We mould and assemble parts for household appliance brands, and now want a complete product: a cordless robot that vacuums, damp-mops and shines UV-C light on hard floors. Several brands will sell it under their own names, each with its own top face, so a change of look must not touch the structure.

The buyers are families in flats, with pets and a few rugs. The robot must cover rooms in orderly rows, clean along walls, pass under furniture, cross bevelled door sills and return to its dock. The wet part must come off without tools before rugs are cleaned. Hair and grit are the normal diet. Nobody may be exposed to the lamp when the robot is picked up, whatever the software does. It must be fit for certification to IEC 60335-2-2.

Our plant has a tool room and lines for presswork, moulding, machining, die casting, painting and electronics. Nearby suppliers offer extrusions, castings, sintered and turned parts, textiles, rubber, springs, motors, cells and fasteners.

| Target | Value |
|---|---|
| Volume | 50,000 a year |
| Factory cost | at most 80 US dollars |
| Height | at most 90 mm |
| Width, without soft bristles | at most 390 mm |
| Mass, empty | at most 3 kg |
| Load of dust and water | 0.3 kg |
| Speed | 0.3 m/s |
| Blower suction | 2,200 Pa |
| Supply, rated power | 14.4 V, 35 W |
| Running time, lowest suction | at least 100 min |
| Dust, water | at least 450 ml, 80 ml |
| Bevelled sills | 15 mm high |
| Lamp out | before a 10 mm lift |
| Existing dock | 19 V, 1 A; two sprung contacts 82 mm apart, 48 mm behind the robot's front, 13 mm above the floor |

---

**1. What the floor asks of the drive**

Loaded, the robot weighs 2.6 + 0.3 = 2.9 kg, or 28 N. Three cases matter:
- Cruising at 0.3 m/s with the pad dragging.
- Pushing up a sill. A 30 degree bevel needs 28 × sin 30° = 14 N.
- Hitting a wall. The energy is ½ × 2.9 × 0.3² = 0.13 J.

**2. Finding its way under a 90 mm sofa**

A laser scanner maps best, but it needs a turret. With a flat top at 80 mm, only 10 mm is left for one, and the scanner would take a large bite out of 80 dollars. I use a gyroscope, wheel encoders and infrared pairs behind a dark bumper window. The price is drift on long runs.

**3. The stack that sets the height**

The caster well and the lamp's trough leave 43 mm between them for the battery. Four 18650 cells in a flat row need about 70 mm. Stacked two by two they make a block 70 × 37 × 37 mm, which fits. The main board lies above it at 56 mm and its shield ends at 72.6 mm, so the top comes to 80 mm.

The glossy top panel is a separate 2 mm polycarbonate disc, glued into the shell. A brand changes its face there and nowhere else.

**4. Wheels that follow the floor**

Two driven wheels stand 233 mm apart near the middle, with a caster in front, so the robot turns on the spot. Each wheel must drop to keep its grip when the body rides up.

A gearmotor in line with the axle is the obvious choice. It would have to lie inboard of the wheel, whose inner face is 107.5 mm from the centreline. On the right the roller's drive reaches out to 103 mm, which leaves no room for a 31 mm motor. Instead the gear case is itself a swinging arm. The motor lies on the pivot and three gear stages carry the drive 54.4 mm back to the axle. The arm swings 24.8 degrees, which gives 22 mm of wheel drop, and a tension spring pulls it down.

- Ratio: 44/12 × 48/12 × 44/12 = 53.8. The motor's 4,800 rpm becomes 89 rpm, which on tyres of 33 mm radius is 0.31 m/s.
- Torque: 2.6 mN·m rated gives 0.14 N·m before losses, and I count on 0.1. Stall gives 0.75 before losses, and I count on 0.55. That is 17 N at each tyre, 33 N in all, against 14 N on the bevel.
- Teeth: at stall the last mesh carries 0.75 / 0.0176 = 43 N. With a form factor of 0.3 the acetal pinion sees 43 / (4.5 × 0.8 × 0.3) = 40 MPa, which it can take briefly. Acetal and nylon alternate along the train, since unlike plastics wear less on each other.
- Bearings: the wheel overhangs its inner bush by 10 mm and the bushes are 10.5 mm apart. Half the weight, 14 N, loads the inner one with 27 N, or 1.1 MPa on 5 × 5 mm. Plain sintered bronze is enough.

**5. Hair, grit and air**

Side brushes reach 88 mm from their axes, about 53 mm past the rim, and sweep dirt in front of a 158 mm opening. There a roller with 86 bristle tufts and two rubber blades turns at 1,200 rpm. Its bristles reach just below floor level. A brushed motor drives it through 8.5:1 for 0.05 N·m.

Dirt goes back through a 70 × 15 mm throat into a bin that slides out at the rear. The filters hang in the bin's top, and the whole top swings open for emptying. Clean air runs forward over the roller to a bought 20 W blower, then out through ten side vents. The tightest place is the blower's outlet, 17 × 14.5 = 247 mm². The channel in the bin's top, which its draft narrows to about 57.5 × 5.05 = 290 mm², and the vents, about 300 mm², come next.

**6. Water that stays off the rugs**

One container for dust and water would save a part. But the bin holds about 540 ml, so 80 ml of water would leave 460 ml before any dividing wall, and the water would still travel over rugs. A separate flat tank snaps under the bin and comes off with a pull. Its chamber is 163 cm² × 6.1 mm, about 98 ml. Two felt wicks meter the water to the pad.

**7. A lamp that no program can light in the air**

The lamp's supply runs in series through a switch at each wheel arm and a reed switch at the bin. All are open unless held shut, so a broken lead also means dark. A cam on each arm lets its switch open after 3.5 mm of wheel drop.

**8. The bumper**

Stopping 0.13 J in the bumper's 4 mm of travel takes 33 N on average, so ABS buffers on the chassis take the end of a hard knock. Two light-gap sensors see the movement. The shell's curve covers just under half the rim and its ends run straight back, so it can be drawn forward off its core.

**9. Power and leads**

A 7 A fuse protects the pack's supply and a main switch cuts it. The roller and side-brush motors have current limits against jams. Most leads run to sockets round the board's edge; the pack plugs in underneath. Each wheel lead meets its arm 11 mm from the pivot, so it moves only about 5 mm. The smaller two-core plugs come in three pitches: 2.5 mm for brush motors, 2 mm for the lamp's interlock switches and the dock, 1.25 mm for the lamp inverter and the speaker.

**10. Making it, 50,000 a year**

- Injection moulding: chassis, shells, ducts, gear cases, gears, bin and tank. Tools pay off at this volume, and screw bosses, snaps and ribs come free. Walls are mostly 1.5 to 2.5 mm, with draft.
- Rubber moulding: blades, rear lip and rubbing strip.
- Die cutting: foam seals, foam and mesh filters, wicks and pad.
- Cold heading: axles, caster stem and roller drive shaft, with rolled knurls that bite into plastic.
- Stamping: charging plates, lamp grille and reflector.
- Wire forming: springs and the brush frame's guard wires.
- Bought: motors, blower, battery, lamp, sensors, bushes, pins and screws.

**11. Assembly and service**

1. Build the wheel arms, roller drive, bin, tank and bumper as units.
2. Fit sensors, switch and caster to the chassis, then lower in the roller's tunnel with its drive, the arms, hoods, springs and side-brush motors.
3. Add blower, duct, exhaust, board and leads, and slide in the bin.
4. Screw on the top shell from below. Plug in the bumper's lead, slide the bumper on and close it with its lower strip.
5. From below, fit lamp, battery, cover, roller, brush frame and side brushes. Snap on the tank.

The owner reaches bin, filters, roller and pad without tools. Two screws open the way to the battery and lamp.

**12. Check against the brief**

- Volume: the processes suit it; the output of tools and assembly line is to be tested.
- Cost: not costed; it has to be, against 80 dollars, before release. The missing turret, brushed drive motors and moulded gears serve it.
- Height: met, 80 of 90 mm.
- Width: met, 350 of 390 mm over the rubbing strip.
- Mass: estimated at 2.6 kg, to be weighed.
- Load: 0.3 kg is included in the drive figures, but it sits about 108 mm behind the axle. Unless the pad props up the tail, the caster stays down only if the empty robot's centre of mass lies more than 0.3 × 108 / 2.6 = 12.5 mm ahead of the axle. That is still to be worked out; if it doesn't, the nose needs weight.
- Speed: 0.31 m/s by calculation, if the drag stays within the rated 2 × 0.1 / 0.033 = 6 N. The pad's share is to be measured.
- Suction: 2,200 Pa is the blower's rating; suction at the floor is to be tested.
- Supply: met, 14.4 V.
- Rated power: met, at a price. Everything at its rating at once would draw 3.2 A × 14.4 V = 46 W, so the controller reads the total over a shunt and slows the blower whenever it would pass 35 W. With everything at its rating that takes 11 of its 20 W, and costs suction for as long as it lasts: about 2,200 × (9/20)^(2/3) = 1,300 Pa is left. Whether that will do is a question to the client; if not, it takes a more efficient blower.
- Running time: 2.6 Ah / 1.3 A = 2 h, to be tested.
- Dust: the bin's volume is about 540 ml, but only some 260 ml lies below the filter. How much it takes in use is to be tested; if under 450 ml, the bin's top and filter must go higher.
- Water: met, about 98 ml against 80.
- Sills: to be tested. The nose clears 16 mm, but the caster roller's radius is only 12 mm, so a square edge would catch it. The motors' 33 N is more than the robot's weight, so the tyres' grip limits the climb. With the caster up on the sill the tail sits on its pad, and mainly the springs press the tyres down; their force isn't worked out yet.
- Lamp: missed when only the nose is lifted, since that may leave both wheels down. The caster must therefore drop on a spring too, and open a fourth switch in the lamp's supply before the nose has risen 10 mm. Its guide, the room for the switch and the spring's force are still to be worked out; if a full bin lightens the nose, that may also put the lamp out in use. A level lift is met at 3.5 mm. So is lifting only the tail: the robot tips about the caster's roller, 123 mm ahead of the wheels and 290 mm ahead of the tail, so 10 mm there drops the wheels just 4.2 mm. Switches that opened after 7 mm would still be shut; these open at 3.5 × 290 / 123 = 8.3 mm. In return the lamp also goes out whenever a wheel dips 3.5 mm in use.
- Dock: met, with plates 82 mm apart, 47.6 mm behind the front and 12.9 mm up; charging takes 0.8 A × 16.8 V = 13.4 of its 19 W.
- Rows, walls and the way home: not shown. How the drift is corrected must be settled, then tried in furnished rooms.
- Hair and grit: the roller lifts out for cleaning and felt guards its drive bush; wrapping and wear are to be tested.
- Certification and changing the top face: the first is to be tested; the second is met by the separate panel.

Two wrong pluggings remain possible: right lift switch with bin switch, and right bump sensor with tape sensor. Neither does damage, but the functional test must catch them.

The model that follows doesn't have the caster's spring and switch yet, and they hold up its release.

design.py (build123d, millimetres) builds the pieces and their assembly, and ends with product, the parts list, where each made piece names the folder of its shop programs. Its other words: bodies: what moves as one, the first standing still; joins: how the copies of a body hold; joints: a tree, each at 0 in the pose drawn; after: joints that move first; stops: copies that meet at the end of a range; couples: gears, screws, belts and cables; followers: pushed along until they touch; rolls: how it runs on the floor; springs: their two ends; cables: drawn only; order: each copy with the way it comes from, and how far; show: about six seconds of the product at work; along: threaded on before the wire is fixed; limbs: a latch, tab or flap that bends as part of its piece; yearly: how many are made in a year; spec: the ratings, loads, sizes and flows of such a product; drives: what moves each axis; tools: tool points with their payload. Part 1 of 4:

FILE: design.py
"""Robot vacuum and mop with a UV-C lamp. +x is its left and -y its front; heights count from the floor that it runs on."""

import functools
import math

from build123d import *


SIDES = (1, -1)  # left, right
WALL, DRAFT, LAND = 2, 0.6, 2.8
PILOT = {2: 1.6, 2.2: 1.75, 2.6: 2.05, 2.9: 2.3}  # thread-forming screws in plastic
CLEAR = {2: 2.2, 2.2: 2.5, 2.6: 2.9, 2.9: 3.2}
BOSS_D, EAR_T = 6, 2

# Body
BODY_R, HEIGHT, FLOOR, RIM_Z, CREASE_Z, SEAM_STEP = 171, 80, 10, 24, 61, 0.4
BOWL = [(136, FLOOR), (152, 14.5), (163, 18), (174, 23.6)]  # radius and height of the underside
RAMP_Y, RAMP_R, RAMP_ANGLE = 55, 166, 7.3  # the cone that lifts the nose over thresholds
NOSE_R, SHOULDER_Y = 157, 6
LEDGE_R, LEDGE_Z, LEDGE_TOP, SKIRT_R = 166, 28.5, 30.5, 163  # behind the bumper
SHELL_SCREWS = [(61.5, -131), (-61.5, -131), (150.2, -15.5), (-150.2, -15.5), (72.6, -43.5), (-70.8, -28), (124, 100), (-124, 100)]
TOWER_BORE, TOWER_Z = 7, 51
RIBS_ACROSS = [(36, 105, -66), (82, 105, -36), (22, 76, -115), (144, 164, 22), (112, 152, 68)]  # from x, to x, y
RIBS_ALONG = [(18, -30, 0), (82, -84, -35.3), (124.5, 50, 96)]  # x, from y, to y
VENT_Y, VENT_PITCH, VENT_W, VENT_Z = 12, 4.5, 1.8, 42
VENT_HEIGHTS = [3, 7, 12, 17, 21, 24, 24, 24, 21, 17, 12, 7, 3]
SHELL_WALL, PANEL_R, PANEL_T, KEY_D, KEYS_Y = 2.5, 138, 2, 15, (-101, -81)  # top face
CEILING = HEIGHT - PANEL_T - SHELL_WALL
KEY_PEGS = [(-14, -107), (-14, -75)]
SWITCH_ANGLE, SWITCH_R, SWITCH_Z, SWITCH_WINDOW = -112, 162.5, 42, (22, 16)  # main switch, sunk in the right flank

# Bumper
BUMPER_R, BUMPER_Z, BUMPER_WALL, BUMPER_TRAVEL, BUMPER_SPAN = 173.8, 22.5, 2.2, 4, 89.5
WINDOW_SPAN, WINDOW_Z, WINDOW_T = 52, (33.2, 59.5), 1.7
RUB_R, RUB_SPAN = 175, 87.5
STRIP_R, STRIP_Z, STRIP_SCREW_R = (161.5, 172.6), 21, 168
STRIP_SCREWS = [s * a for s in SIDES for a in (10, 28, 46.5, 65, 83.5)]
STRIP_RIBS = [0] + [s * a for s in SIDES for a in (6, 14, 19, 24, 33, 41, 51, 60, 69, 74.5, 80, 87)]
PEG_X, PEG_Y, PEG_W, PEG_L, PEG_TOP = 160.8, -16, 3, 6, LEDGE_TOP + 3  # guide pegs, right through the ledge
BUFFERS_X, GLIDES = (20, 62), [(s * a, z) for s in SIDES for a, z in ((25, 76.55), (80, 76.8))]  # what takes a knock, and what carries the bumper's lip (angle, height)
EYE_ANGLES, EYE_Z = (-45, -30, -15, 0, 15, 30, 45), 50  # infrared pairs behind the window
EYE_SOCKET, EYE_SOCKET_Z, EYE_LUG, EYE_TAIL = (-24.5, -146.5), 41, 8, 38  # their socket behind the skirt, and the angle at which their lead begins
RETURN_X, RETURN_Z, RETURN_Y, RETURN_D = 42, 36, (-164, -145), 6  # return springs
VANE_X, VANE_Y, VANE_Z = 80, -133.5, 39.2  # light-gap sensors
GAP_Y, GAP_Z, GAP_LUG, GAP_W = -131, 32, 9, 13.4

# Underside
PLATE_X, PLATE_Y, PLATE_Z, PLATE_W, PLATE_L, PLATE_T, PLATE_TILT = 41, -127.7, 13.3, 21, 17, 0.4, 7
PLATE_TAB, PLATE_FOLD = 6, 2.4
CLIFFS = [(152.3, 0), (155, 62.5), (155, -62.5)]  # radius, and angle from the front
CLIFF_L, CLIFF_W, CLIFF_Z, CLIFF_TOP = 20, 5, 19.5, 27
COVER_X, COVER_Y, COVER_TOP = 68, (-104, -30), 12.2
COVER_SCREWS, COVER_TAB_X, COVER_EAR_Z, TAB_REACH = [(s * 25.3, -107.3) for s in SIDES], 48, 15, 3
PACK_L, PACK_W, PACK_Y, PACK_Z, WELL_END = 70, 37, -83.5, 13.2, 51.6  # four 18650 cells, in a well that runs on past their plug
PACK_PLUG, PACK_PLUG_H, PACK_POSTS = (45.8, PACK_Y), 16.5, [(-0.55, k * 3.96) for k in (1, 0, -1)]  # JST VH, under the main board
UV_Y, UV_X, UV_W, UV_ROOF, UV_ROOF_W, UV_FLANK = -47.5, 65, 27, 26, 12.2, 60
LAMP_D, LAMP_L, LAMP_X, LAMP_Z, HOLDER_X, HOLDER_L = 8, 108, 5, 19, 51.8, 8
HOLDER_NECK, RETURN_LANE, LAMP_PLUG = 3, (8, 15.2), (-58.5, UV_Y)  # the holders' barbed ribs, the way of the far lead, and the plug behind the grille's blank end
REFLECTOR_L, REFLECTOR_T, REFLECTOR_R, REFLECTOR_LEG = 94, 0.4, 1, 12.5
GRILLE_L, GRILLE_W, GRILLE_T = 133, 29.6, 1
GRILLE_X, GRILLE_PITCH, GRILLE_COLUMNS, GRILLE_SLOT = -35, 7.3, 14, 6
GRILLE_ROWS = [(-12.5, -8.5), (-7.2, 7.2), (8.5, 12.5)]
GRILLE_TAB_X, APRON_Y, TONGUE_X, TONGUE_Y = (20, 32), -72, (14, 34), -101  # the grille runs on under the pack and carries it
STAKES, STAKE_D, STAKE_HEAD = [(s * 46, -67) for s in SIDES], 3, (4.6, 0.9)

# Caster
CASTER_Y, CASTER_WELL, CASTER_R, CASTER_TRAIL, CASTER_CUP_R = -126.5, 43, 12, 7, 19.8
CASTER_W, CASTER_PIN, CASTER_ROOF, CASTER_NECK = 20.6, 2.5, 25, 31
STEM_D, STEM_HEAD, STEM_CLIP, STEM_TOP = 4, (7, 1), 42.2, 44.4

# Drive wheels. In an arm, x runs from the pivot to the axle and z outboard from the gear case's inner face.
TYRE_R, TYRE_W, TYRE_Z, TREAD, TREAD_BLOCKS, HUB_R = 33, 18, -10.5, 1.3, 26, 30.1
PIVOT_Y, PIVOT_Z, ARM_X, ARM_W, ARM_SPLIT, CASE_FLOOR = -50.5, 40, 127, 14, 7, 1.6
ARM_RUN, ARM_DROP = 7.4, 32.2  # degrees below level, on the floor and hanging free
ARM_NOSE_R, ARM_END_R, LUG_D = 15.3, 21.2, 7
WHEEL_STAGES = [(0.5, 12, 44), (0.6, 12, 48), (0.8, 12, 44)]  # module, pinion, wheel: 53.8 to 1
SHIFT, BACKLASH, GEAR_PIN = 0.3, 0.12, 2
PIN_SEAT = GEAR_PIN - 0.03  # a light push fit; each pin is shut in at both ends
GEAR_X = [sum(m * (a + b) / 2 for m, a, b in WHEEL_STAGES[:k]) for k in range(4)]
ARM_L = GEAR_X[3]
GEAR_Z = (2.2, 11.3)
HORN_L, HORN_T, HORN_ANGLE = 30.5, 3, 90 + ARM_DROP  # spring horn
SLEEVE_D, SLEEVE_STEP, STUB_D = 28, -20.8, 8  # trunnions
AXLE_D, AXLE_GEAR_D, AXLE_WHEEL_D, AXLE_Z = 4.95, 6, 4.57, (-15.5, -5, 2.2, 7.3, 12)
HUB_BORE, HUB_DEPTH, TYRE_KEY, TYRE_KEYS = 4.5, 10.8, (4, 6), 6  # the tyre is glued on, with keys in slots of the rim
AXLE_BUSH, AXLE_BUSH_Z = (5, 8, 5), (-3, 7.5)
MOTOR_370 = (24.4, 30.8, 17, 3, 2, 6.4, 6.5)  # can, length, hole pitch, thread, shaft, boss, shaft length: size 370
WELL_X, WELL_Y, WELL_OUTER_Y, HOOD_ROOF = (104, 145), (-68.5, 41.5), -58, 56
HOOD_SCREWS = [(98, -27), (150.8, -30), (125, 47.5)]
WHEEL_SPRING_D, ANCHOR_Y = 7, 16.5
PLUNGER_OUT, PLUNGER_TRAVEL, CAM_R, CAM_L = 2.6, 2.2, 17.3, 7.5  # a cam on the arm holds the lift switch in by 1.6, which is 0.8 past its switching point
CAM_ANGLES = (9, -2, -4, -12)  # foot, crest and heel, from the plunger of a robot that stands: the contact opens after 3.5 mm of the wheel's 22 mm drop, as a lift of the tail by 10 mm drops it only 4.2
MICRO_X, MICRO_L, MICRO_T, MICRO_H, MICRO_PITCH, MICRO_HOLES = 122, 12.8, 5.8, 6, 6.5, 4  # subminiature microswitch
LOOP_D, LOOP_R, LOOP_LEAD, HORN_LEAN = 1.8, 2, 0.8, 5  # the eyes that take the spring's hooks
AXLE_Y = PIVOT_Y + ARM_L * math.cos(math.radians(ARM_RUN))
LIFT = TYRE_R - PIVOT_Z + ARM_L * math.sin(math.radians(ARM_DROP))  # the body stands this much higher on its dropped wheels

# Side brushes
BRUSH_X, BRUSH_Y, BRUSH_R, BRUSH_ANGLES = 100.5, -97.5, 88, (13, 40)
DISH_R, DISH_Z, BRUSH_HUB_D, BRUSH_HUB_Z, BRUSH_SQUARE, BRUSH_SEAT = 29, 20.5, 25, (10.5, 19.3), 5, 14.5
TUFT_ROOT, TUFT_DROOP = (22.5, 9.8), 16
GEARMOTOR_LUG, GEARMOTOR_TURN, GEARMOTOR_Z = 19, 46, 30

# Main roller. In its drive, x runs forward and y up from the roller's axis, and z outboard from the tunnel's end.
ROLLER_Y, ROLLER_Z, ROLLER_R, CORE_R, ROW_L, ROW_TWIST, ROW_ANGLE = 31, 19, 19.8, 10, 75.5, 100, 83  # the bristles reach below the floor
TUFT_PITCH, BLADE_R, BLADE_T, ROW_FOOT, WIRE_X, WIRE_D = 3.2, 17.5, 1.6, 11.5, 27, 1.2
TUFT_D, TUFT_DEPTH, STUD_D, STUD_PITCH, STUDS_A_SIDE = 2, 2.4, 2.5, 12, 6  # tufts are stapled into the core, and the blades' studs button through it
CORE_Z, CORE_BORE, PEG_AF, IDLE_PIN = (-80.3, 77), ((5.2, -68.3), (6.45, 71)), 6.8, 3
TUNNEL_R, TUNNEL_X, TUNNEL_Z, DRIVE_X = 20.5, (-81.6, 80), 12, -86
THROAT_X, THROAT_Z, MOUTH_Y = 35, (24, 39), 65.3
TUNNEL_SCREWS = [(-40, 0), (68, 0), (97.5, ROLLER_Y), (-95, 56)]
ROLLER_STAGES = [(0.7, 12, 43), (0.8, 13, 31)]  # 8.5 to 1, greased
DRIVE_ANGLE, DRIVE_NOSE, DRIVE_PLATE, DRIVE_SEAT, DRIVE_ROOM, DRIVE_W = 50, -5.2, 1.8, 5.2, 15.2, 17
IDLER_AT, MOTOR_AT = (sum(m * (a + b) / 2 for m, a, b in ROLLER_STAGES[k:]) for k in (1, 0))
DRIVE_EARS = [(-16, 20), (29.5, 0), (7, 36.5)]
IDLE_BUSH, TAIL_BUSH, IDLER_BUSH, DRIVE_FELT = (3, 6, 4), (3, 6, 3), (3, 5, 10), (4.9, 7, 1)
DRIVE_GEAR_Z, IDLER_Z, TAIL_Z = (2.6, 7.7), (2.5, 8.2, 12.6), 12.9
MOTOR_385 = (27.7, 38, 16, 2.5, 2.3, 10, 14.5)  # size 385
CAP_X, CAP_W = (80.3, 88.3), 14
FRAME_X, FRAME_Y, OPENING_X, OPENING_Y, FRAME_NOTCH = (-86, 92), (4.5, 62.5), 79, (11, 50), (32, 57)
FRAME_HOOK_X, FRAME_CATCH_Z, BARB, BARB_RISE = (55, 74), 24, 0.6, 0.84  # front and rear; every barb lets go over a 50 degree ramp
LIP_SCREWS, LIP_Z = [(x, 57.5) for x in (-66.5, -22.2, 22.2, 66.5)], 6
WIRE_ENDS, WIRE_BEND, WIRE_LEG = ((8, 8.4), (52, 2.6)), 1.2, 4.7

# Air path and electrics
FAN_Y, FAN_D, FAN_Z, FAN_EYE = -21, 60, (30, 48.5), 32
FAN_SCREWS, FAN_BOSS_Z = [(s * 37, -24) for s in SIDES], 28
DUCT_X, DUCT_Z, DUCT_SCREWS = 30, (50, 60), [(s * x, y) for x, y in ((42, ROLLER_Y), (23, -47)) for s in SIDES]  # on the tunnel, and ahead of the fan
OUTLET_X, OUTLET_Y, OUTLET_Z = 39, (FAN_Y + 10.5, FAN_Y + 27.5), (32, 46.5)  # the fan's outlet
EXHAUST_WALL, EXHAUST_Z, EXHAUST_R, MOUTH_SPAN = 1.6, (26.5, 44.6, 66), 165.8, (24.6, 67.2)  # floor, floor over the tunnel, rim; it ends on ten of the vents
EXHAUST_PLAN = [(OUTLET_X + 2, -14), (70, -14, 14), (102.5, 26, 14), (102.5, 42.5, 0), (146, 42.5, 1), (146, 21.3), (180, 21.3), (180, 71), (147, 71), (116, 62.3), (84, 62.3, 14), (50, 10.5, 4), (OUTLET_X + 2, 10.5)]
EXHAUST_SCREWS, EXHAUST_EARS = [(56, -6), (155, 33)], [((56, -17), (56, -13)), ((69.4, 45.7), (72.8, 43.5)), ((134.2, 70.5), (135.2, 66.7))]  # each ear and its root
BOARD_X, BOARD_Y, BOARD_Z, BOARD_T = 75, (-125, -58), 56, 1.6
BOARD_SCREWS = [(s * 56, y) for s in SIDES for y in (-99, -76)]
KEY_FOOT = BOARD_Z + BOARD_T + 5.3  # over a 6 x 6 x 5 tact switch
SHIELD_Z = (68.4, 72.6)
PLUGS = {  # sockets round the board's edge: the edge, and the place along it
    "left wheel": ("left", -68), "left brush": ("left", BRUSH_Y), "left cliff": ("left", -111),
    "right wheel": ("right", -68), "right brush": ("right", BRUSH_Y), "right cliff": ("right", -111),
    "left bump": ("front", 48), "dock": ("front", 30), "front cliff": ("front", 12), "eyes": ("front", EYE_SOCKET[0]), "tape": ("front", -37.5), "right bump": ("front", -48),
    "left lift": ("rear", 62), "speaker": ("rear", 44), "fan": ("rear", 33), "switch": ("rear", 20), "roller": ("rear", -37), "lamp": ("rear", -46), "bin": ("rear", -54), "right lift": ("rear", -62)}
SPEAKER, SPEAKER_D = (145.1, 9, 30), 23  # on the left well, behind the first three vents
INVERTER, INVERTER_Z, INVERTER_PITCH = (-57, -43), 32, 42  # astride the lamp's trough, with its socket through the roof
TAPE_SENSOR, REED = (-48, -87), (-60, 40)

# Bin
BIN_X, BIN_Y, BIN_Z, BIN_SEAM, BIN_WALL, BIN_CORNER, BAY_Z, BAY_Y = 110, 67.5, (15.7, 60.5), 47, 1.8, 14, 15.5, 62.8
FILTER_X, FILTER_Y, FILTER_Z, LID_T = 60, (88, 134), 33.5, 1.6
FOAM_T, MESH_T, HEPA_T, FILTER_PITCH, FILTER_BAND = 4, 1, 11.5, 23.2, 1.5
HINGE_X, HINGE_Z, HINGE_D, HINGE_FLATS, LID_FREE, LID_OPEN = -66, 58.6, 3, 2.6, 120, 150  # the lid's flatted pins lift out at one angle, and spring out if it is forced past its stop
LID_RIM, LID_END, LID_SEAL_T, CATCH_T, KEEPER_Z, KEEPER_D, KEEPER_L = 3.5, 67.2, 1, 1.2, 48, 2, 20
LATCH_Y, LATCH_W, BUTTON_W, BUTTON_Z, LATCH_TRAVEL, LATCH_FOOT, LATCH_SPRING_Y = 164, 34, 29, (35, 53), 3, 28, 159.8
SCENT_D, GRIP_L, GRIP_W = 24, 22, 5
BIN_RIM, BIN_SEAL_T, TOP_OPEN = BIN_SEAM - 1, 1.5, 115  # the whole top swings open for emptying
TOP_HINGE, KNUCKLE_R, KNUCKLES_X, TOP_PIN = (BIN_Y, BIN_SEAM - 0.5), 2.3, ((99.3, 103), (103.15, 108.2)), (2, 8)
CLASP_Y, CLASP_W, CLASP_WINDOW, CLASP_T, CLASP_DEEP, CLASP_Z, CLASP_BARB = 114, 16, 8.6, 1.3, 2.4, 28, 0.8  # sunk in both flanks
HOOK_X, LATCH_SCREWS = 7, [(s * 11, LATCH_SPRING_Y) for s in SIDES]  # their washer heads keep the latch in the bin

# Mop
MOP_CENTRE, TANK_R, TANK_Y, TANK_Z, TANK_WALL, TANK_LID_Z, WATER_X, EAR_X = (0, -7), 170.5, (64, 71), (3, 13.3), 1.5, 10.6, 113, 114.5
WELD_LAND, DIRECTOR, TANK_LID_T, TAPE_SEAT = 1.8, 0.4, 1.4, 0.3
TANK_HOOKS, TANK_CATCH_Z = [(142, 56, -1), (134, 82, 1)], 19.3  # x, y and the way that the barb points
TANK_GRIPS = [(157.4 - 1.15 * k, 52 + 3 * k) for k in range(3)]  # ribs on the ears
WICKS, FILLER_Y, FILLER_D = [(s * 54, 84) for s in SIDES], 149.5, 15
PAD_R, PAD_Y, PAD_Z, BEAD_D, HEM_W = 170, 67, (-0.5, 2), 6, 3.4  # the floor presses the pad's pile in

ADD, CUT, KEEP = Mode.ADD, Mode.SUBTRACT, Mode.INTERSECT


# Sketches and features

def polar(r, angle, about=(0, 0)):
    return about[0] + r * math.cos(math.radians(angle)), about[1] + r * math.sin(math.radians(angle))


def on_rim(r, angle):
    """A place at an angle from straight ahead, positive to the left."""
    return polar(r, angle - 90)


def rect(x0, x1, y0, y1, r=0):
    with BuildSketch() as sketch:
        with Locations(((x0 + x1) / 2, (y0 + y1) / 2)):
            RectangleRounded(abs(x1 - x0), abs(y1 - y0), r) if r else Rectangle(abs(x1 - x0), abs(y1 - y0))
    return sketch.face()


def around(at, w, l, r=0):
    return rect(at[0] - w / 2, at[0] + w / 2, at[1] - l / 2, at[1] + l / 2, r)


def disc(d, at=(0, 0)):
    with BuildSketch() as sketch:
        with Locations(at):
            Circle(d / 2)
    return sketch.face()


def discs(d, places):
    return [disc(d, at) for at in places]


def poly(*corners):
    """A closed outline. A corner (x, y, r) is rounded."""
    with BuildSketch() as sketch:
        area = sum(a[0] * b[1] - b[0] * a[1] for a, b in zip(corners, corners[1:] + corners[:1]))
        Polygon(*[c[:2] for c in (corners if area > 0 else corners[::-1])], align=None)
        for x, y, r in (c for c in corners if len(c) == 3):
            fillet(sketch.vertices().sort_by_distance((x, y, 0))[0], r)
    return sketch.face()


def hull(a, ra, b, rb):
    """Two circles and their tangents."""
    way = math.degrees(math.atan2(b[1] - a[1], b[0] - a[0]))
    turn = math.degrees(math.acos((ra - rb) / math.dist(a, b)))
    with BuildSketch() as sketch:
        with BuildLine():
            ThreePointArc(polar(ra, way + turn, a), polar(ra, way + 180, a), polar(ra, way - turn, a))
            Line(polar(ra, way - turn, a), polar(rb, way - turn, b))
            ThreePointArc(polar(rb, way - turn, b), polar(rb, way, b), polar(rb, way + turn, b))
            Line(polar(rb, way + turn, b), polar(ra, way + turn, a))
        make_face()
    return sketch.face()


def joined(*faces, less=(), within=None):
    with BuildSketch() as sketch:
        for face in faces:
            add(face)
        for face in less:
            add(face, mode=CUT)
        if within:
            add(within, mode=KEEP)
    return sketch.face()


def hexagon(af, turn=0):
    return poly(*[polar(af / 2 / math.cos(math.pi / 6), turn + 60 * k) for k in range(6)])


def drawn(outline, start, end, along="z", draft=DRAFT):
    """An outline, in (x, y), (y, z) or (x, z), drawn from start to end along the third axis and leaning in by the draft. Walls to 3 mm go without the usual one."""
    plane = {"z": Plane.XY.offset(start), "x": Plane.YZ.offset(start), "y": Plane.XZ.offset(-start)}[along]
    way = Vector(*(math.copysign(1, end - start) * (along == k) for k in "xyz"))
    solid = Solid.extrude(plane * outline, way * abs(end - start))
    if draft and (abs(end - start) > 3 or draft != DRAFT):
        flanks = [f for f in solid.faces() if abs(f.normal_at().dot(way)) < 0.5]
        solid = solid.draft(flanks, Plane(plane.origin, z_dir=way), draft)
    return solid


def pad(outlines, start, end, along="z", draft=DRAFT, mode=ADD, at=(Location(),)):
    outlines = outlines if isinstance(outlines, list) else [outlines]
    add([place * drawn(o, start, end, along, draft) for o in outlines for place in at], mode=mode)


def pocket(outlines, start, end, along="z", draft=DRAFT, at=(Location(),)):
    pad(outlines, start, end, along, draft, CUT, at)


def holes(d, places, start, end, along="z"):
    pocket(discs(d, places), start, end, along, 0)


def pilots(d, places, mouth, floor, along="z"):
    """Cored holes that have their size at the mouth and narrow by the draft."""
    land = mouth + math.copysign(LAND, floor - mouth)
    holes(d, places, mouth, land, along)
    pocket(discs(d, places), land, floor, along, 0.7)


def seats(d, places, mouth, floor, relief=0):
    """Cored holes that have their size over a land at the floor and open by the draft."""
    land = floor + math.copysign(LAND, mouth - floor)
    holes(d, places, land, floor)
    pocket(discs(d + relief, places), land, mouth, draft=-DRAFT - relief)


def spun(profile, span=None):
    """A profile in (radius, z) turned about z, all round or between two angles from straight ahead."""
    first, last = span or (180, 540)
    return Solid.revolve(Rot(0, 0, first - 90) * (Plane.XZ * poly(*profile)), last - first, Axis.Z)


def turned(profile, places=((0, 0),), span=None, mode=ADD):
    add([Pos(*at) * spun(profile, span) for at in places], mode=mode)


def bosses(places, foot, top, screw, floor):
    pad(discs(BOSS_D, places), foot, top)
    pilots(PILOT[screw], places, top, max(floor, top - 9 * PILOT[screw]))


def mirrored(places):
    return [(s * x, y) for s in SIDES for x, y in places]


def teeth(module, count, shift, turn=0):
    """A 20 degree involute spur gear with a tooth at the angle turn."""
    pitch = module * count / 2
    base, tip, root = pitch * math.cos(math.radians(20)), pitch + module * (1 + shift), pitch - module * (1.25 - shift)
    involute = lambda r: math.tan(math.acos(min(base / r, 1))) - math.acos(min(base / r, 1))
    thick = module * (math.pi / 2 + 2 * shift * math.tan(math.radians(20))) - BACKLASH / 2
    half = lambda r: math.degrees(thick / 2 / pitch + involute(pitch) - involute(r))
    foot, edges = max(base, root), []
    for k in range(count):
        mid, step = turn + 360 * k / count, 360 / count
        for s in SIDES:
            edges.append(Edge.make_three_point_arc(*(polar(r, mid + s * half(r)) for r in (foot, (foot + tip) / 2, tip))))
            if foot > root:
                edges.append(Edge.make_line(polar(root, mid + s * half(foot)), polar(foot, mid + s * half(foot))))
        edges.append(Edge.make_line(polar(tip, mid - half(tip)), polar(tip, mid + half(tip))))
        edges.append(Edge.make_line(polar(root, mid + half(foot)), polar(root, mid + step - half(foot))))
    return Face(Wire(edges))


def pinion_teeth(stage):
    return teeth(stage[0], stage[1], SHIFT)


def wheel_teeth(stage):
    return teeth(stage[0], stage[2], -SHIFT, 180 + 180 / stage[2])


def flatted(d):
    """A motor shaft's section with its flat."""
    return joined(disc(d), less=[rect(0.35 * d, d, -d, d)])


# Body

@functools.cache
def underside(rise=0):
    """All that lies above the underside's skin, raised by rise."""
    ramp = FLOOR + rise + 80 * math.tan(math.radians(RAMP_ANGLE))
    with BuildPart() as part:
        turned([(0, FLOOR + rise), *[(r, z + rise) for r, z in BOWL], (BOWL[-1][0], 90), (0, 90)])
        turned([(0, FLOOR + rise), (RAMP_R, FLOOR + rise), (RAMP_R + 80, ramp), (RAMP_R + 80, 95), (0, 95)], [(0, RAMP_Y)], mode=KEEP)
    return part.part


def cover_outline(gap=0):
    x, (front, rear), ear = COVER_X + gap, (COVER_Y[0] - gap, COVER_Y[1] + gap), COVER_SCREWS[0]
    left = [(x, rear, 3), (x, front, 2), (ear[0] + 6 + gap, front, 1.5), (ear[0] + 6 + gap, ear[1] - 4.5 - gap, 2)]
    return joined(poly(*left, *[(-c[0], *c[1:]) for c in left[::-1]]), less=[disc(CASTER_WELL + 3.6 - 2 * gap, (0, CASTER_Y))])


def grille_outline(gap=0):
    x, rear, tip, apron, (near, far), (inner, outer) = GRILLE_L / 2 + gap, UV_Y + GRILLE_W / 2 + gap, COVER_Y[1] + TAB_REACH + gap, APRON_Y - gap, GRILLE_TAB_X, TONGUE_X
    left = [(near - gap, rear, 1), (near - gap, tip, 1), (far + gap, tip, 1), (far + gap, rear, 1), (x, rear, 1), (x, apron, 2),
            (outer + gap, apron, 2), (outer + gap, TONGUE_Y - gap, 2), (inner - gap, TONGUE_Y - gap, 2), (inner - gap, apron, 2)]
    return poly(*left, *[(-c[0], *c[1:]) for c in left[::-1]])


def tab_windows():
    """Over the ledges on which the tabs of the grille and of the cover lie."""
    (near, far), y = GRILLE_TAB_X, COVER_Y[1]
    return [rect(s * x0, s * x1, y - front, y + TAB_REACH + 0.5) for s in SIDES for x0, x1, front in ((near - 0.5, far + 0.5, 0.8), (COVER_TAB_X - 5.5, COVER_TAB_X + 5.5, 2.7))]


def mop_recess(more=0):
    x, y = EAR_X - 2 - more, WELL_Y[1] - 0.5 - more
    return poly((-180, y), (-x, y), (-x, BAY_Y - more), (x, BAY_Y - more), (x, y), (180, y), (180, 180), (-180, 180))


def lamp_trough(more=0, foot=COVER_TOP):
    top, half = UV_ROOF + more, UV_ROOF_W / 2 + more * math.tan(math.radians(UV_FLANK / 2))
    wide = half + (top - foot) / math.tan(math.radians(UV_FLANK))
    return poly((UV_Y - wide, foot), (UV_Y + wide, foot), (UV_Y + half, top), (UV_Y - half, top))


def dish(more=0):
    return [(0, 8), (DISH_R + 1 + more, 8), (DISH_R - 5 + more * 0.6, DISH_Z - 2.5 + more, 9 + more), (14, DISH_Z + more), (0, DISH_Z + more)]


PLATE_PLACES = [Pos(s * PLATE_X, PLATE_Y, PLATE_Z) * Rot(-PLATE_TILT, 0, 0) for s in SIDES]
CLIFF_PLACES = [Pos(*on_rim(r, a)) * Rot(0, 0, a) for r, a in CLIFFS]
BRUSH_PLACES = mirrored([(BRUSH_X, BRUSH_Y)])
GEARMOTOR_SCREWS = mirrored([polar(k * GEARMOTOR_LUG, GEARMOTOR_TURN, (BRUSH_X, BRUSH_Y)) for k in (1, -1)])
GAP_SCREWS = mirrored([(VANE_X, GAP_Y + GAP_LUG)])
INVERTER_SCREWS = [(INVERTER[0], INVERTER[1] + s * INVERTER_PITCH / 2) for s in SIDES]
EYE_SCREWS = [(EYE_SOCKET[0] + s * EYE_LUG, EYE_SOCKET[1]) for s in SIDES]
HOLDERS = [(LAMP_X + s * HOLDER_X, UV_Y) for s in SIDES]
PACK_ROOF = PACK_Z + PACK_W + 1.1
FLANK = Rot(0, 0, SWITCH_ANGLE)
TANK_CATCHES = [(s * x, y, way) for s in SIDES for x, y, way in TANK_HOOKS]


def wheel_slot(s):
    return poly(*[(s * x, y) for x, y in [(106.4, -38.5), (126, -38.5), (126, -44.5), (141.7, -44.5), (141.7, 22), (127.5, 22), (127.5, 35.5), (106.4, 35.5)]])


def saddles():
    """Bores for the two trunnions of each wheel arm."""
    for s in SIDES:
        holes(SLEEVE_D + 0.3, [(PIVOT_Y, PIVOT_Z)], s * (WELL_X[0] - 1), s * (WELL_X[0] + 3), "x")
        holes(STUB_D + 0.3, [(PIVOT_Y, PIVOT_Z)], s * (WELL_X[1] - 3), s * (WELL_X[1] + 1), "x")


def make_chassis():
    low, rebate, bulges = FLOOR - 2, COVER_TOP + 0.1, [Rot(0, 0, a) for _, a in CLIFFS[1:]]
    with BuildPart() as room:
        turned([(0, low), (NOSE_R - WALL - 0.25, low), (NOSE_R - WALL + 0.1, 40), (0, 40)])
        pad(joined(disc(2 * NOSE_R + 4.2), within=rect(-19.2, 19.2, -180, -145)), LEDGE_TOP + 1, low, at=bulges)
        pad(joined(disc(2 * (BODY_R - WALL)), within=rect(-180, 180, SHOULDER_Y + WALL, 180)), 40, low)
        add(underside(WALL), mode=KEEP)
    with BuildPart() as part:
        # Tray: a set-back nose with a ledge over the bumper's flange, and a full-width rear
        turned([(0, low), (NOSE_R - 0.25, low), (NOSE_R, LEDGE_Z), (LEDGE_R, LEDGE_Z), (LEDGE_R, LEDGE_TOP), (0, LEDGE_TOP)])
        pad(joined(disc(2 * NOSE_R + 8), within=rect(-21, 21, -180, -145)), LEDGE_Z + 1, low, at=bulges)
        pad(rect(-180, 180, -180, SHOULDER_Y + 0.4), 0, 40, mode=KEEP)
        pad(joined(disc(2 * BODY_R), within=rect(-180, 180, SHOULDER_Y, 180)), RIM_Z, low)
        add(room.part, mode=CUT)
        struck = disc(2 * (BUMPER_R - BUMPER_WALL), (0, BUMPER_TRAVEL))
        pad([joined(struck, less=[disc(2 * LEDGE_R - 3)], within=rect(s * x - 4, s * x + 4, -180, -100)) for s in SIDES for x in BUFFERS_X], LEDGE_Z, LEDGE_TOP)  # buffers
        # Housings over the recesses of the underside
        add([Pos(*at) * spun(dish(WALL)) & spun(band(0, NOSE_R - 1, 0, 40)) for at in BRUSH_PLACES])
        pad(joined(mop_recess(WALL), within=disc(2 * NOSE_R + 6)), low, BAY_Z)
        pad(rect(-COVER_X - 2.3, COVER_X + 2.3, COVER_Y[0] - 2.3, COVER_Y[1] + 2.3, 4), low, rebate + WALL)
        pad(around((0, COVER_SCREWS[0][1] - 1), 2 * COVER_SCREWS[0][0] + 17, 13, 3), low, rebate + WALL)
        pad([around((x, y + 0.5), 12.4, 13.4, 3) for x, y in COVER_SCREWS], low, COVER_EAR_Z + WALL)
        pad(rect(-COVER_X - 2.1, COVER_X + 2.1, APRON_Y - 2.3, COVER_Y[1] + 2.1, 4), low, rebate + GRILLE_T + WALL)
        pad(rect(-PACK_L / 2 - 2.6, WELL_END + WALL, PACK_Y - PACK_W / 2 - 2.6, PACK_Y + PACK_W / 2 + 2.6, 3), rebate, PACK_ROOF + WALL)
        add(drawn(lamp_trough(WALL), -UV_X - 3, UV_X + 3, "x", 0) & drawn(around((0, UV_Y), 2 * UV_X + 5, 50), low, 40))
        add(drawn(lamp_trough(WALL), UV_X, UV_X + 6, "x", 0) & drawn(around(SHELL_SCREWS[4], 14, 8), low, 40))
        pad(disc(CASTER_WELL + 2 * WALL, (0, CASTER_Y)), low, CASTER_NECK + 0.2 + WALL)
        pad(disc(8.6, (0, CASTER_Y)), CASTER_NECK, STEM_CLIP - 0.2)
        pad(discs(TOWER_BORE + 3.6, SHELL_SCREWS), low, TOWER_Z)
        pad(discs(8.4, BOARD_SCREWS), rebate, BOARD_Z - 9)
        pad(around((0, 0), 32, 26, 2), 0, WALL, at=PLATE_PLACES)
        pad(around((0, 0), CLIFF_L + 5, CLIFF_W + 4.6, 2), low, CLIFF_TOP, at=CLIFF_PLACES)
        pad([around((x, y), 14, 9, 1) for x, y, _ in TANK_CATCHES], 13.5, TANK_CATCH_Z)
        # Wheel wells up to the pivots
        for s in SIDES:
            (inner, outer), (nose, tail) = WELL_X, WELL_Y
            pad([rect(s * (inner - 0.3), s * (inner + 2.3), nose - 0.3, tail + 0.3), rect(s * (outer - 2.3), s * (outer + 0.3), WELL_OUTER_Y, tail + 0.3),
                 rect(s * (inner + 1), s * (outer - 1), tail - 2.3, tail + 0.3), rect(s * (inner + 1), s * (ARM_X - 3), nose - 0.3, nose + 2.3)], low, PIVOT_Z)
        pad([rect(x - math.copysign(6.4, x), x, y - 4, y + 4) for x, y in SHELL_SCREWS[2:4]], low, PIVOT_Z)
        saddles()
        # Cradles of the bumper's springs, the speaker's rest and screw bosses
        pad([rect(s * RETURN_X - 5.2, s * RETURN_X + 5.2, RETURN_Y[1], RETURN_Y[1] + 2.4) for s in SIDES], low, RETURN_Z + RETURN_D / 2)
        cheeks = [rect(s * RETURN_X + k * 3.3, s * RETURN_X + k * 5.1, RETURN_Y[1] - 9, RETURN_Y[1] + 1) for s in SIDES for k in SIDES]
        beds = [rect(s * RETURN_X - 1.1, s * RETURN_X + 1.1, RETURN_Y[0] + BUMPER_TRAVEL + 0.5, RETURN_Y[1] + 1) for s in SIDES]
        add([drawn(rib, low, RETURN_Z + k * RETURN_D / 2) - spun(band(NOSE_R - 1, BODY_R, 0, LEDGE_Z + 1)) for ribs, k in ((cheeks, 1), (beds, -1)) for rib in ribs])
        pad(rect(SPEAKER[0] - 1, SPEAKER[0] + 6, SPEAKER[1] - 3, SPEAKER[1] - 1.6), low, SPEAKER[2] - SPEAKER_D / 2)
        # The main switch's fork and the front keepers of the brush frame
        pad([rect(-13, 13, -SWITCH_R - 0.25, 2.3 - SWITCH_R), *[rect(s * 11, s * 13.2, 1 - SWITCH_R, 7 - SWITCH_R) for s in SIDES]], low, SWITCH_Z + 7, at=[FLANK])
        pocket(around((0, -SWITCH_R), 19.2, 8), SWITCH_Z - 6.4, SWITCH_Z + 8, draft=-DRAFT, at=[FLANK])
        pad([around((s * FRAME_HOOK_X[0], FRAME_Y[0] - 1.4), 10, 2.4) for s in SIDES], low, FRAME_CATCH_Z)
        bosses(DUCT_SCREWS[2:], UV_ROOF + 1, DUCT_Z[0], 2.6, UV_ROOF + WALL)
        bosses(mirrored(HOOD_SCREWS), low, PIVOT_Z, 2.6, 17.5)
        bosses(TUNNEL_SCREWS, FLOOR + 1, ROLLER_Z, 2.6, FLOOR + 1.6)
        bosses(GEARMOTOR_SCREWS, DISH_Z - 2, GEARMOTOR_Z, 2.6, DISH_Z + 1)
        bosses(GAP_SCREWS, low, GAP_Z, 2.6, 18)
        bosses(FAN_SCREWS, FLOOR + 1, FAN_BOSS_Z, 2.6, FLOOR + WALL)
        bosses(INVERTER_SCREWS, FLOOR + 1, INVERTER_Z, 2.6, 18)
        bosses(EYE_SCREWS, low, EYE_SOCKET_Z, 2.6, 22)
        bosses(EXHAUST_SCREWS, low, EXHAUST_Z[0], 2.6, 19)
        bosses(BOARD_SCREWS, BOARD_Z - 10, BOARD_Z, 2.6, BOARD_Z - 8)
        pad(discs(BOSS_D, COVER_SCREWS), rebate + 2, 24.5)
        pad(discs(3.5, mirrored([(9, sum(KEYS_Y) / 2)])), PACK_ROOF + 1, BOARD_Z)
        # Ribs that tie the wells, towers and walls together
        pad([rect(s * x0, s * x1, y - 0.7, y + 0.7) for s in SIDES for x0, x1, y in RIBS_ACROSS] + [rect(s * x - 0.7, s * x + 0.7, y0, y1) for s in SIDES for x, y0, y1 in RIBS_ALONG], low, RIM_Z - 1.5)
        # The underside's skin and its recesses
        add(underside(), mode=KEEP)
        add([place * drawn(around((0, 0), CLIFF_L + 2.4, CLIFF_W + 2.4, CLIFF_W / 2 + 1), CLIFF_Z, low) & underside(-0.6) for place in CLIFF_PLACES[1:]])  # rims of the side cliff sensors
        turned(dish(), BRUSH_PLACES, mode=CUT)
        holes(10.3, BRUSH_PLACES, DISH_Z - 1, DISH_Z + 3)
        pocket(mop_recess(), low, BAY_Z - WALL, draft=3)
        pocket(disc(CASTER_WELL, (0, CASTER_Y)), low, CASTER_NECK + 0.2)
        seats(STEM_D + 0.15, [(0, CASTER_Y)], CASTER_NECK, STEM_CLIP - 0.2)
        add(drawn(poly((-24, CASTER_Y), (-13.5, -160), (13.5, -160), (24, CASTER_Y)), low, 20, draft=0) - underside(0.5), mode=CUT)
        pocket(cover_outline(0.3), FLOOR - 0.5, rebate)
        pocket(joined(grille_outline(0.3), within=cover_outline(0.2)), rebate - 0.5, rebate + GRILLE_T)
        holes(STAKE_HEAD[0] + 1.2, STAKES, rebate, rebate + GRILLE_T + STAKE_HEAD[1] + 0.1)
        pocket([rect(x - 4.2, x + 4.2, y - 4.2, y + 6, 2) for x, y in COVER_SCREWS], rebate - 1, COVER_EAR_Z)
        pilots(PILOT[2.6], COVER_SCREWS, COVER_EAR_Z, 23)
        stops = [around((PACK_L / 2 + 1.2, PACK_Y + s * PACK_W / 2), 1.2, 9) for s in SIDES]
        pocket(joined(rect(-PACK_L / 2 - 0.6, WELL_END, PACK_Y - PACK_W / 2 - 0.6, PACK_Y + PACK_W / 2 + 0.6, 1), less=stops), rebate - 1, PACK_ROOF)
        pocket(around((PACK_PLUG[0] - 1, PACK_Y), 12, 15, 1), PACK_ROOF - 0.5, PACK_ROOF + WALL + 0.5)
        add(drawn(lamp_trough(), -UV_X - 1, UV_X + 1, "x", 0) & drawn(around((0, UV_Y), 2 * UV_X + 1, 50), low, 40), mode=CUT)
        pocket([around(LAMP_PLUG, 6.6, 10.6, 0.5), *[around(at, HOLDER_L + 0.4, HOLDER_NECK) for at in HOLDERS]], UV_ROOF - 0.5, UV_ROOF + WALL + 0.5)
        pocket(tab_windows(), COVER_TOP + 5, COVER_TOP - 0.05)
        pocket(discs(TOWER_BORE + 0.1, SHELL_SCREWS), low, TOWER_Z - WALL, draft=0.5)
        holes(CLEAR[2.9], SHELL_SCREWS, TOWER_Z - 3, TOWER_Z)
        pocket(discs(4.8, BOARD_SCREWS), rebate - 1, BOARD_Z - 11)
        pocket(around((0, 0), 28, 22, 1.5), -3, 0, at=PLATE_PLACES)
        pocket([around((s * (PLATE_W - PLATE_T) / 2, 0), 1.2, PLATE_TAB + 1) for s in SIDES], -0.4, 2.6, at=PLATE_PLACES)
        pocket(around((0, 0), CLIFF_L + 0.3, CLIFF_W + 0.3, CLIFF_W / 2), low, CLIFF_Z, at=CLIFF_PLACES)
        pocket(around((0, 0), CLIFF_L + 2, CLIFF_W + 1.6, 0.6), CLIFF_Z, CASTER_NECK + 4, draft=-DRAFT, at=CLIFF_PLACES)
        pocket(rect(-39, 39, -27, 1.5, 4), low, FLOOR + 0.3)  # label recess
        pocket([wheel_slot(s) for s in SIDES], low, 19, draft=-DRAFT)
        pocket([rect(FRAME_X[0] - 0.12, FRAME_X[1] + 0.12, FRAME_Y[0] - 0.12, BAY_Y - 0.2), rect(DRIVE_X - DRIVE_W - 0.3, DRIVE_X, ROLLER_Y - 14.2, ROLLER_Y + 14.2)], low, 17, draft=-DRAFT)
        pocket(rect(FRAME_X[0] - 0.35, FRAME_X[1] + 0.35, BAY_Y - 1.5, BAY_Y + 2), low, BAY_Z - WALL)
        pocket([rect(x - 4.4, x + 4.4, y + way, y - way * 2) for x, y, way in TANK_CATCHES], low, 22)
        pocket([rect(s * PEG_X - PEG_W / 2 - 0.25, s * PEG_X + PEG_W / 2 + 0.25, PEG_Y - PEG_L / 2, PEG_Y + PEG_L / 2 + BUMPER_TRAVEL + 0.6) for s in SIDES], LEDGE_Z - 0.5, LEDGE_TOP + 0.5)
        # Bay of the dust bin
        side = BIN_X + 0.3
        pocket(rect(-side - 0.5, side + 0.5, BAY_Y + 1, 180), BAY_Z, 40, draft=0)
        pad(joined(rect(-side - 1, side + 1, BAY_Y + 1, 180), within=disc(2 * LEDGE_R)), BAY_Z - WALL, BAY_Z)
        pad([joined(rect(s * side, s * (side + 2.6), BAY_Y, 180), within=disc(2 * (BODY_R - 2.6))) for s in SIDES], BAY_Z - WALL, CREASE_Z - 1, draft=0.5)
        pad([rect(s * (THROAT_X + 6), s * (side + 1.5), BAY_Y, BAY_Y + 2.5) for s in SIDES], BAY_Z - 1, CREASE_Z - 1, draft=0.5)
        pad([rect(s * 84, s * 86, BAY_Y + 1, BIN_Y + 0.25) for s in SIDES], BAY_Z - 1, BAY_Z + 12)
        # The rear keepers of the brush frame are the floors of two grooves
        pad([around((s * FRAME_HOOK_X[1], BAY_Y + 2.2), 13, 2.4) for s in SIDES], BAY_Z - 1, CREASE_Z - 1, draft=0.5)
        pocket([around((s * FRAME_HOOK_X[1], BAY_Y), 9, 1.8) for s in SIDES], FRAME_CATCH_Z, CREASE_Z, draft=-DRAFT)
    return part.part


def shell_form(t, foot):
    """The top shell's outside, set in by t: full width behind the shoulders, and a skirt behind the bumper."""
    top, shoulder, waist = HEIGHT - t, SHOULDER_Y + t, BODY_R - 0.45 - t
    crease = [(waist, CREASE_Z + 0.5), (waist - SEAM_STEP, CREASE_Z + 0.5)] if t < 1 else [(waist, CREASE_Z - 0.1 * t)]  # a seam runs round the outside
    with BuildPart() as rear:
        turned([(0, foot), (BODY_R - t, foot), *crease, (BODY_R - 4.2 - 0.9 * t, top - 1.4, 4.5 - t), (PANEL_R + 6, top), (0, top)])
        pad(poly((shoulder, 0), (shoulder + 1, 90), (190, 90), (190, 0)), -190, 190, "x", 0, KEEP)
    with BuildPart() as part:
        turned([(0, foot), (SKIRT_R - t, foot), (SKIRT_R - 0.55 - t, top - 3.8, 4 - t), (153 - 0.9 * t, top - 3.7), (152.5 - 0.9 * t, top - 0.2), (PANEL_R + 6, top), (0, top)])
        add(rear.part)
    return part.part


SWITCH_PLACE = Location(Plane((*on_rim(SWITCH_R, SWITCH_ANGLE), SWITCH_Z), x_dir=(*polar(1, SWITCH_ANGLE), 0), z_dir=(*on_rim(1, SWITCH_ANGLE), 0)))

SWITCH_Y = on_rim(BODY_R - 4, SWITCH_ANGLE)[1]


def make_top_shell():
    ceiling, seat, skin = CEILING, HEIGHT - PANEL_T, shell_form(1, RIM_Z)
    with BuildPart() as part:
        add(shell_form(0, RIM_Z))
        add(shell_form(SHELL_WALL, RIM_Z - 1), mode=CUT)
        turned([(0, ceiling), (PANEL_R + 1.5, ceiling), (PANEL_R + 4.5, seat + 0.5), (0, seat + 0.5)])
        pocket(rect(-180, 180, -180, SHOULDER_Y + 0.2), RIM_Z - 1, LEDGE_TOP, draft=0)
        pocket(rect(-BIN_X - 0.8, BIN_X + 0.8, 100, 180), RIM_Z - 1, CREASE_Z)  # the bin's opening
        # Notches for the bumper's springs, vanes and pegs and for the fingers that plug its lead in; ribs that roof the springs and carry its lip
        pocket([rect(s * RETURN_X - 6.5, s * RETURN_X + 6.5, -170, -140) for s in SIDES], RIM_Z, RETURN_Z + RETURN_D / 2 + 0.3)
        pocket([rect(s * VANE_X - 3, s * VANE_X + 3, -150, -130) for s in SIDES], RIM_Z, RETURN_Z + 8)
        pocket([around((s * PEG_X, PEG_Y + BUMPER_TRAVEL / 2), 9, PEG_L + BUMPER_TRAVEL + 2) for s in SIDES], RIM_Z, PEG_TOP + 1)
        pocket(around((EYE_SOCKET[0], -160), 28, 20), RIM_Z, EYE_Z + 13)
        add([drawn(rect(s * RETURN_X - 1.1, s * RETURN_X + 1.1, -156.5, RETURN_Y[1] + 1), HEIGHT - 2, RETURN_Z + RETURN_D / 2 + 0.3) & skin for s in SIDES])
        add([Rot(0, 0, a) * drawn(rect(-3, 3, -159.5, -157.9), z - 1.5, z) for a, z in GLIDES])
        # Exhaust vents on the left flank
        pocket([around((VENT_Y + k * VENT_PITCH, VENT_Z), VENT_W, h, 0.8) for k, h in enumerate(VENT_HEIGHTS)], 150, 180, "x", 0)
        # Window to the main switch, and the rib that keeps it in its fork
        pocket(around((SWITCH_Y, SWITCH_Z), *SWITCH_WINDOW, 2), -140, -180, "x", 0)
        add(FLANK * drawn(around((0, 6.5 - SWITCH_R), 2.2, 7), HEIGHT, SWITCH_Z + 6.5) & skin)
        # Seat of the top panel and holes for the keys
        holes(2 * PANEL_R + 0.8, [(0, 0)], seat, HEIGHT + 1)
        holes(KEY_D + 1, [(0, y) for y in KEYS_Y], ceiling - 1, HEIGHT + 1)
        pad(discs(3, KEY_PEGS), ceiling + 0.3, ceiling - 2.7)
        # Screw posts, stiffening ribs, the bin's guides and its keeper
        add([drawn(disc(BOSS_D + 0.6, at), ceiling + 2.3, TOWER_Z) & skin for at in SHELL_SCREWS])
        pilots(PILOT[2.9], SHELL_SCREWS, TOWER_Z, ceiling - 1)
        pad([rect(s * 80 - 0.8, s * 80 + 0.8, BIN_Y, 140) for s in SIDES], ceiling + 2.3, CREASE_Z)
        pad([rect(-110, 110, y - 0.7, y + 0.7) for y in (-50, -10, 30, BIN_Y + 1)] + [rect(x - 0.7, x + 0.7, -50, BIN_Y + 1) for x in (-110, -55, 0, 55, 110)], ceiling + 0.3, ceiling - 2.6)
        add(drawn(rect(-12, 12, LATCH_Y + 2, BODY_R), HEIGHT, CREASE_Z) & skin)
    return part.part


def make_top_panel():
    """The glossy face"""
    with BuildPart() as part:
        turned([(0, 0), (PANEL_R, 0), (PANEL_R, PANEL_T - 0.5), (PANEL_R - 0.5, PANEL_T), (0, PANEL_T)])
        holes(KEY_D + 1, [(0, y) for y in KEYS_Y], 0, PANEL_T)
    return part.part


def make_key_pad():
    """Two keys on spring arms"""
    low, keys = CEILING - 2, [(0, y) for y in KEYS_Y]
    with BuildPart() as part:
        pad(hull(KEY_PEGS[0], 3, KEY_PEGS[1], 3), low, low + 2)
        pad([rect(KEY_PEGS[0][0], -KEY_D / 2 + 1, y - 1.5, y + 1.5) for y in KEYS_Y], low, low + 1)
        turned([(0, KEY_FOOT), (1.4, KEY_FOOT), (1.6, HEIGHT - 1.4), (KEY_D / 2 - 1.4, HEIGHT - 1.4), (KEY_D / 2 - 1.3, low), (KEY_D / 2, low), (KEY_D / 2 - 0.1, HEIGHT, 0.6), (0, HEIGHT)], keys)
        holes(3.1, KEY_PEGS, low, low + 2)
    return part.part


# Bumper

def window_outline(gap=0):
    x = on_rim(BUMPER_R, WINDOW_SPAN)[0] + gap
    return poly((-x, WINDOW_Z[0] - gap), (x, WINDOW_Z[0] - gap), (x, WINDOW_Z[1] + gap, 2), (-x, WINDOW_Z[1] + gap, 2))


def band(r0, r1, z0, z1):
    return [(r0, z0), (r1, z0), (r1, z1), (r0, z1)]


STRIP_HOLES = [on_rim(STRIP_SCREW_R, a) for a in STRIP_SCREWS]
EYE_R = BUMPER_R - WINDOW_T - 1.8

def make_bumper():
    r, inner, (low, high) = BUMPER_R, BUMPER_R - BUMPER_WALL, WINDOW_Z
    with BuildPart() as part:
        turned([(164, BUMPER_Z), (r, BUMPER_Z), (r, CREASE_Z), (r - 4, HEIGHT - 1.3, 4.5), (157.5, HEIGHT - 0.5), (157.5, HEIGHT - 2.9), (inner - 3.6, HEIGHT - 3.6, 2.3),
                (inner, CREASE_Z - 0.3), (inner, BUMPER_Z + 5.6), (164, BUMPER_Z + 4.8)], span=(-BUMPER_SPAN, BUMPER_SPAN))
        for s in SIDES:  # its ends lap over the body's shoulders
            wall = [(r - 0.02, RIM_Z), (r - 0.02, CREASE_Z), (r - 2.9, HEIGHT - 6), (inner - 2.9, HEIGHT - 6), (inner, CREASE_Z - 0.3), (inner, RIM_Z)]
            pad(poly(*[(s * x, z) for x, z in wall]), on_rim(inner, BUMPER_SPAN)[1] - 0.1, SHOULDER_Y + 0.5, "y")
        # Recess for the window, with an opening for each infrared pair
        turned([(EYE_R, low - 1.2), (inner + 0.5, low - 2.2), (inner + 0.5, high + 1.4), (EYE_R, high + 1)], span=(-WINDOW_SPAN - 1.5, WINDOW_SPAN + 1.5))
        add(drawn(window_outline(0.15), -180, -90, "y", 0) & spun(band(r - WINDOW_T, r + 2, 0, HEIGHT), (-70, 70)), mode=CUT)
        pocket([around((on_rim(EYE_R, a)[0], EYE_Z), 15, 8, 1) for a in EYE_ANGLES], -180, -100, "y", 0)
        # Spring seats with pegs, and vanes
        within = spun(band(100, inner + 0.3, 0, HEIGHT), (-70, 70))
        for s in SIDES:
            seat = (s * RETURN_X, RETURN_Z)
            add([drawn(o, -170, RETURN_Y[0], "y") & within for o in (around(seat, 8, 1.6), around(seat, 1.6, 8))])
            pad(disc(RETURN_D - 1.4, seat), RETURN_Y[0] - 2, RETURN_Y[0] + 3, "y")
            pad(disc(RETURN_D - 1.6, seat), RETURN_Y[0] + 3, RETURN_Y[0] + 6.5, "y", 22)
            add(drawn(around((s * VANE_X, VANE_Z), 1.9, 5), -156, VANE_Y, "y") & within)
        pilots(PILOT[2.2], STRIP_HOLES, BUMPER_Z, LEDGE_Z)
    return part.part


def make_window():
    with BuildPart() as part:
        turned(band(BUMPER_R - WINDOW_T, BUMPER_R, 0, HEIGHT), span=(-70, 70))
        pad(window_outline(), -180, -90, "y", 0, KEEP)
    return part.part


def make_rubbing_strip():
    top = WINDOW_Z[0] - 0.2
    with BuildPart() as part:
        turned([(BUMPER_R, BUMPER_Z), (RUB_R - 0.3, BUMPER_Z), (RUB_R - 0.3, BUMPER_Z + 2), (RUB_R + 0.3, BUMPER_Z + 2.6), (RUB_R + 0.2, top, 0.8), (BUMPER_R, top)], span=(-RUB_SPAN, RUB_SPAN))
    return part.part


def make_lower_strip():
    (inner, outer), lip = STRIP_R, STRIP_Z - 1.8
    with BuildPart() as part:
        turned([(inner, lip), (inner + 1.3, lip), (inner + 1.7, STRIP_Z), (outer - 1.4, STRIP_Z), (outer - 1.2, STRIP_Z - 0.6), (outer - 0.06, STRIP_Z - 0.6), (outer, BUMPER_Z), (inner - 0.1, BUMPER_Z)], span=(-BUMPER_SPAN, BUMPER_SPAN))
        pad(poly((-inner - 1, lip + 0.2), (-inner - 1, STRIP_Z + 0.5), (-outer + 2, STRIP_Z + 0.5), (-outer + 2, STRIP_Z - 0.2)), -0.5, 0.5, "x", at=[Rot(0, 0, a) for a in STRIP_RIBS])
        for _, a in CLIFFS[1:]:  # it steps round the side cliff sensors
            add(drawn(poly(*[on_rim(r, a + k) for r, k in [(158, -12), (164.2, -9), (164.2, -3), (164.2, 3), (164.2, 9), (158, 12)]]), lip - 1, BUMPER_Z + 1, draft=0), mode=CUT)
        pad(discs(6.6, STRIP_HOLES), STRIP_Z + 0.5, STRIP_Z - 1.2)
        holes(4.6, STRIP_HOLES, STRIP_Z - 2, STRIP_Z + 0.2)
        holes(CLEAR[2.2], STRIP_HOLES, STRIP_Z, BUMPER_Z)
        pad([rect(s * (PEG_X - 2.6), s * (PEG_X + 2.5), PEG_Y - 7, -1.5, 1) for s in SIDES], BUMPER_Z, STRIP_Z - 0.6)
        pad([around((s * PEG_X, PEG_Y), PEG_W + 0.1, PEG_L + 0.12, 0.5) for s in SIDES], BUMPER_Z, PEG_TOP - 1)
        pad([around((s * PEG_X, PEG_Y), PEG_W - 0.2, PEG_L - 0.2, 0.45) for s in SIDES], PEG_TOP - 1, PEG_TOP, draft=20)
    return part.part


# Battery bay and lamp

def make_battery_cover(staked=True):
    """Two studs are heat-staked over the grille."""
    (head, high), rear, top = STAKE_HEAD, COVER_Y[1], COVER_TOP + GRILLE_T
    with BuildPart() as part:
        pad(cover_outline(), COVER_TOP, FLOOR - 0.5)
        add(underside(), mode=KEEP)
        pad([rect(x - 3.9, x + 3.9, y - 3.9, y + 5.6, 2) for x, y in COVER_SCREWS], COVER_TOP - 0.5, COVER_EAR_Z)
        holes(5.6, COVER_SCREWS, FLOOR - 0.6, COVER_TOP + 0.2)
        holes(CLEAR[2.6], COVER_SCREWS, COVER_TOP, COVER_EAR_Z)
        pad([poly((rear - 1.5, COVER_TOP), (rear + TAB_REACH - 1, COVER_TOP), (rear + TAB_REACH - 1, COVER_TOP + 1), (rear - 0.6, COVER_TOP + 1.3))], -5, 5, "x", 0, at=[Pos(s * COVER_TAB_X, 0) for s in SIDES])
        pocket(around((0, UV_Y), 2 * UV_X, UV_W, 1), FLOOR - 0.3, COVER_TOP + 0.3)
        pad(discs(STAKE_D, STAKES), COVER_TOP, top)
        pad(discs(head, STAKES), top, top + high) if staked else pad(discs(STAKE_D, STAKES), top, top + high * (head / STAKE_D) ** 2)
    return part.part


GRILLE_HOLES = [(GRILLE_X + k * GRILLE_PITCH - GRILLE_SLOT / 2, GRILLE_X + k * GRILLE_PITCH + GRILLE_SLOT / 2, UV_Y + front, UV_Y + rear) for k in range(GRILLE_COLUMNS) for front, rear in GRILLE_ROWS]


def make_grille():
    """Its tabs lie on the chassis and its tongues beside the cover's screws, so that the pack rests on steel."""
    with BuildPart() as part:
        pad(grille_outline(), 0, GRILLE_T)
        pocket([rect(*h, 0.5) for h in GRILLE_HOLES], 0, GRILLE_T)
        holes(STAKE_D + 0.15, STAKES, 0, GRILLE_T)
    return part.part


def bent(path, t, r):
    """The section of a strip t thick along a path of its outer face that always turns left, with inside radius r."""
    ways = [math.degrees(math.atan2(b[1] - a[1], b[0] - a[0])) for a, b in zip(path, path[1:])]
    turns = [(b - a) % 360 for a, b in zip(ways, ways[1:])]
    inner = [(*polar(t / math.cos(math.radians(turn / 2)), way + turn / 2 + 90, at), r) for at, way, turn in zip(path[1:], ways, turns)]
    return poly(path[0], *[(*at, r + t) for at in path[1:-1]], path[-1], polar(t, ways[-1] + 90, path[-1]), *inner[::-1], polar(t, ways[0] + 90, path[0]))


def make_reflector():
    """Drawn with its back at z = 0, opening upward."""
    half = UV_ROOF_W / 2 - 0.1
    with BuildPart() as part:
        pad(bent([polar(REFLECTOR_LEG, 180 - UV_FLANK, (-half, 0)), (-half, 0), (half, 0), polar(REFLECTOR_LEG, UV_FLANK, (half, 0))], REFLECTOR_T, REFLECTOR_R), -REFLECTOR_L / 2, REFLECTOR_L / 2, "x", 0)
    return part.part


def make_lamp_holder():
    """A soft block that grips one end of the tube and buttons through the trough's roof"""
    roof, neck, (lane, lane_z) = UV_ROOF - LAMP_Z, HOLDER_NECK / 2, RETURN_LANE
    rib = [(neck, roof - 1), (neck, roof + WALL), (neck + 0.8, roof + WALL), (neck + 0.8, roof + WALL + 0.6), (0.8, roof + WALL + 3)]
    with BuildPart() as part:
        pad(joined(Pos(-UV_Y, -LAMP_Z) * lamp_trough(foot=COVER_TOP + GRILLE_T + 0.1), poly(*rib, *[(-x, y) for x, y in rib[::-1]])), -HOLDER_L / 2, HOLDER_L / 2, draft=0)
        holes(LAMP_D - 0.4, [(0, 0)], -HOLDER_L / 2, HOLDER_L / 2 - 1.8)
        holes(2, [(0, 0)], 0, HOLDER_L / 2)
        pocket([rect(s * lane - 0.8, s * lane + 0.8, -9, lane_z - LAMP_Z + 0.8) for s in SIDES], -HOLDER_L / 2, HOLDER_L / 2, draft=0)
    return part.part


def make_charging_plate(folded=True):
    """Its two tabs are folded over inside the chassis."""
    x, t, top = PLATE_W / 2, PLATE_T, WALL + PLATE_T
    straight = top + PLATE_FOLD - 4 * t + math.pi / 2 * 1.5 * t
    left = [(x, -t), (x, top), (x - PLATE_FOLD, top)] if folded else [(x, -t), (x, straight)]
    with BuildPart() as part:
        pad(bent([(-a, b) for a, b in left[::-1]] + left, t, t), -PLATE_TAB / 2, PLATE_TAB / 2, "y", 0)
        pad(around((0, 0), PLATE_W - 4 * t - 0.4, PLATE_L, 1), -t, 0)
    return part.part
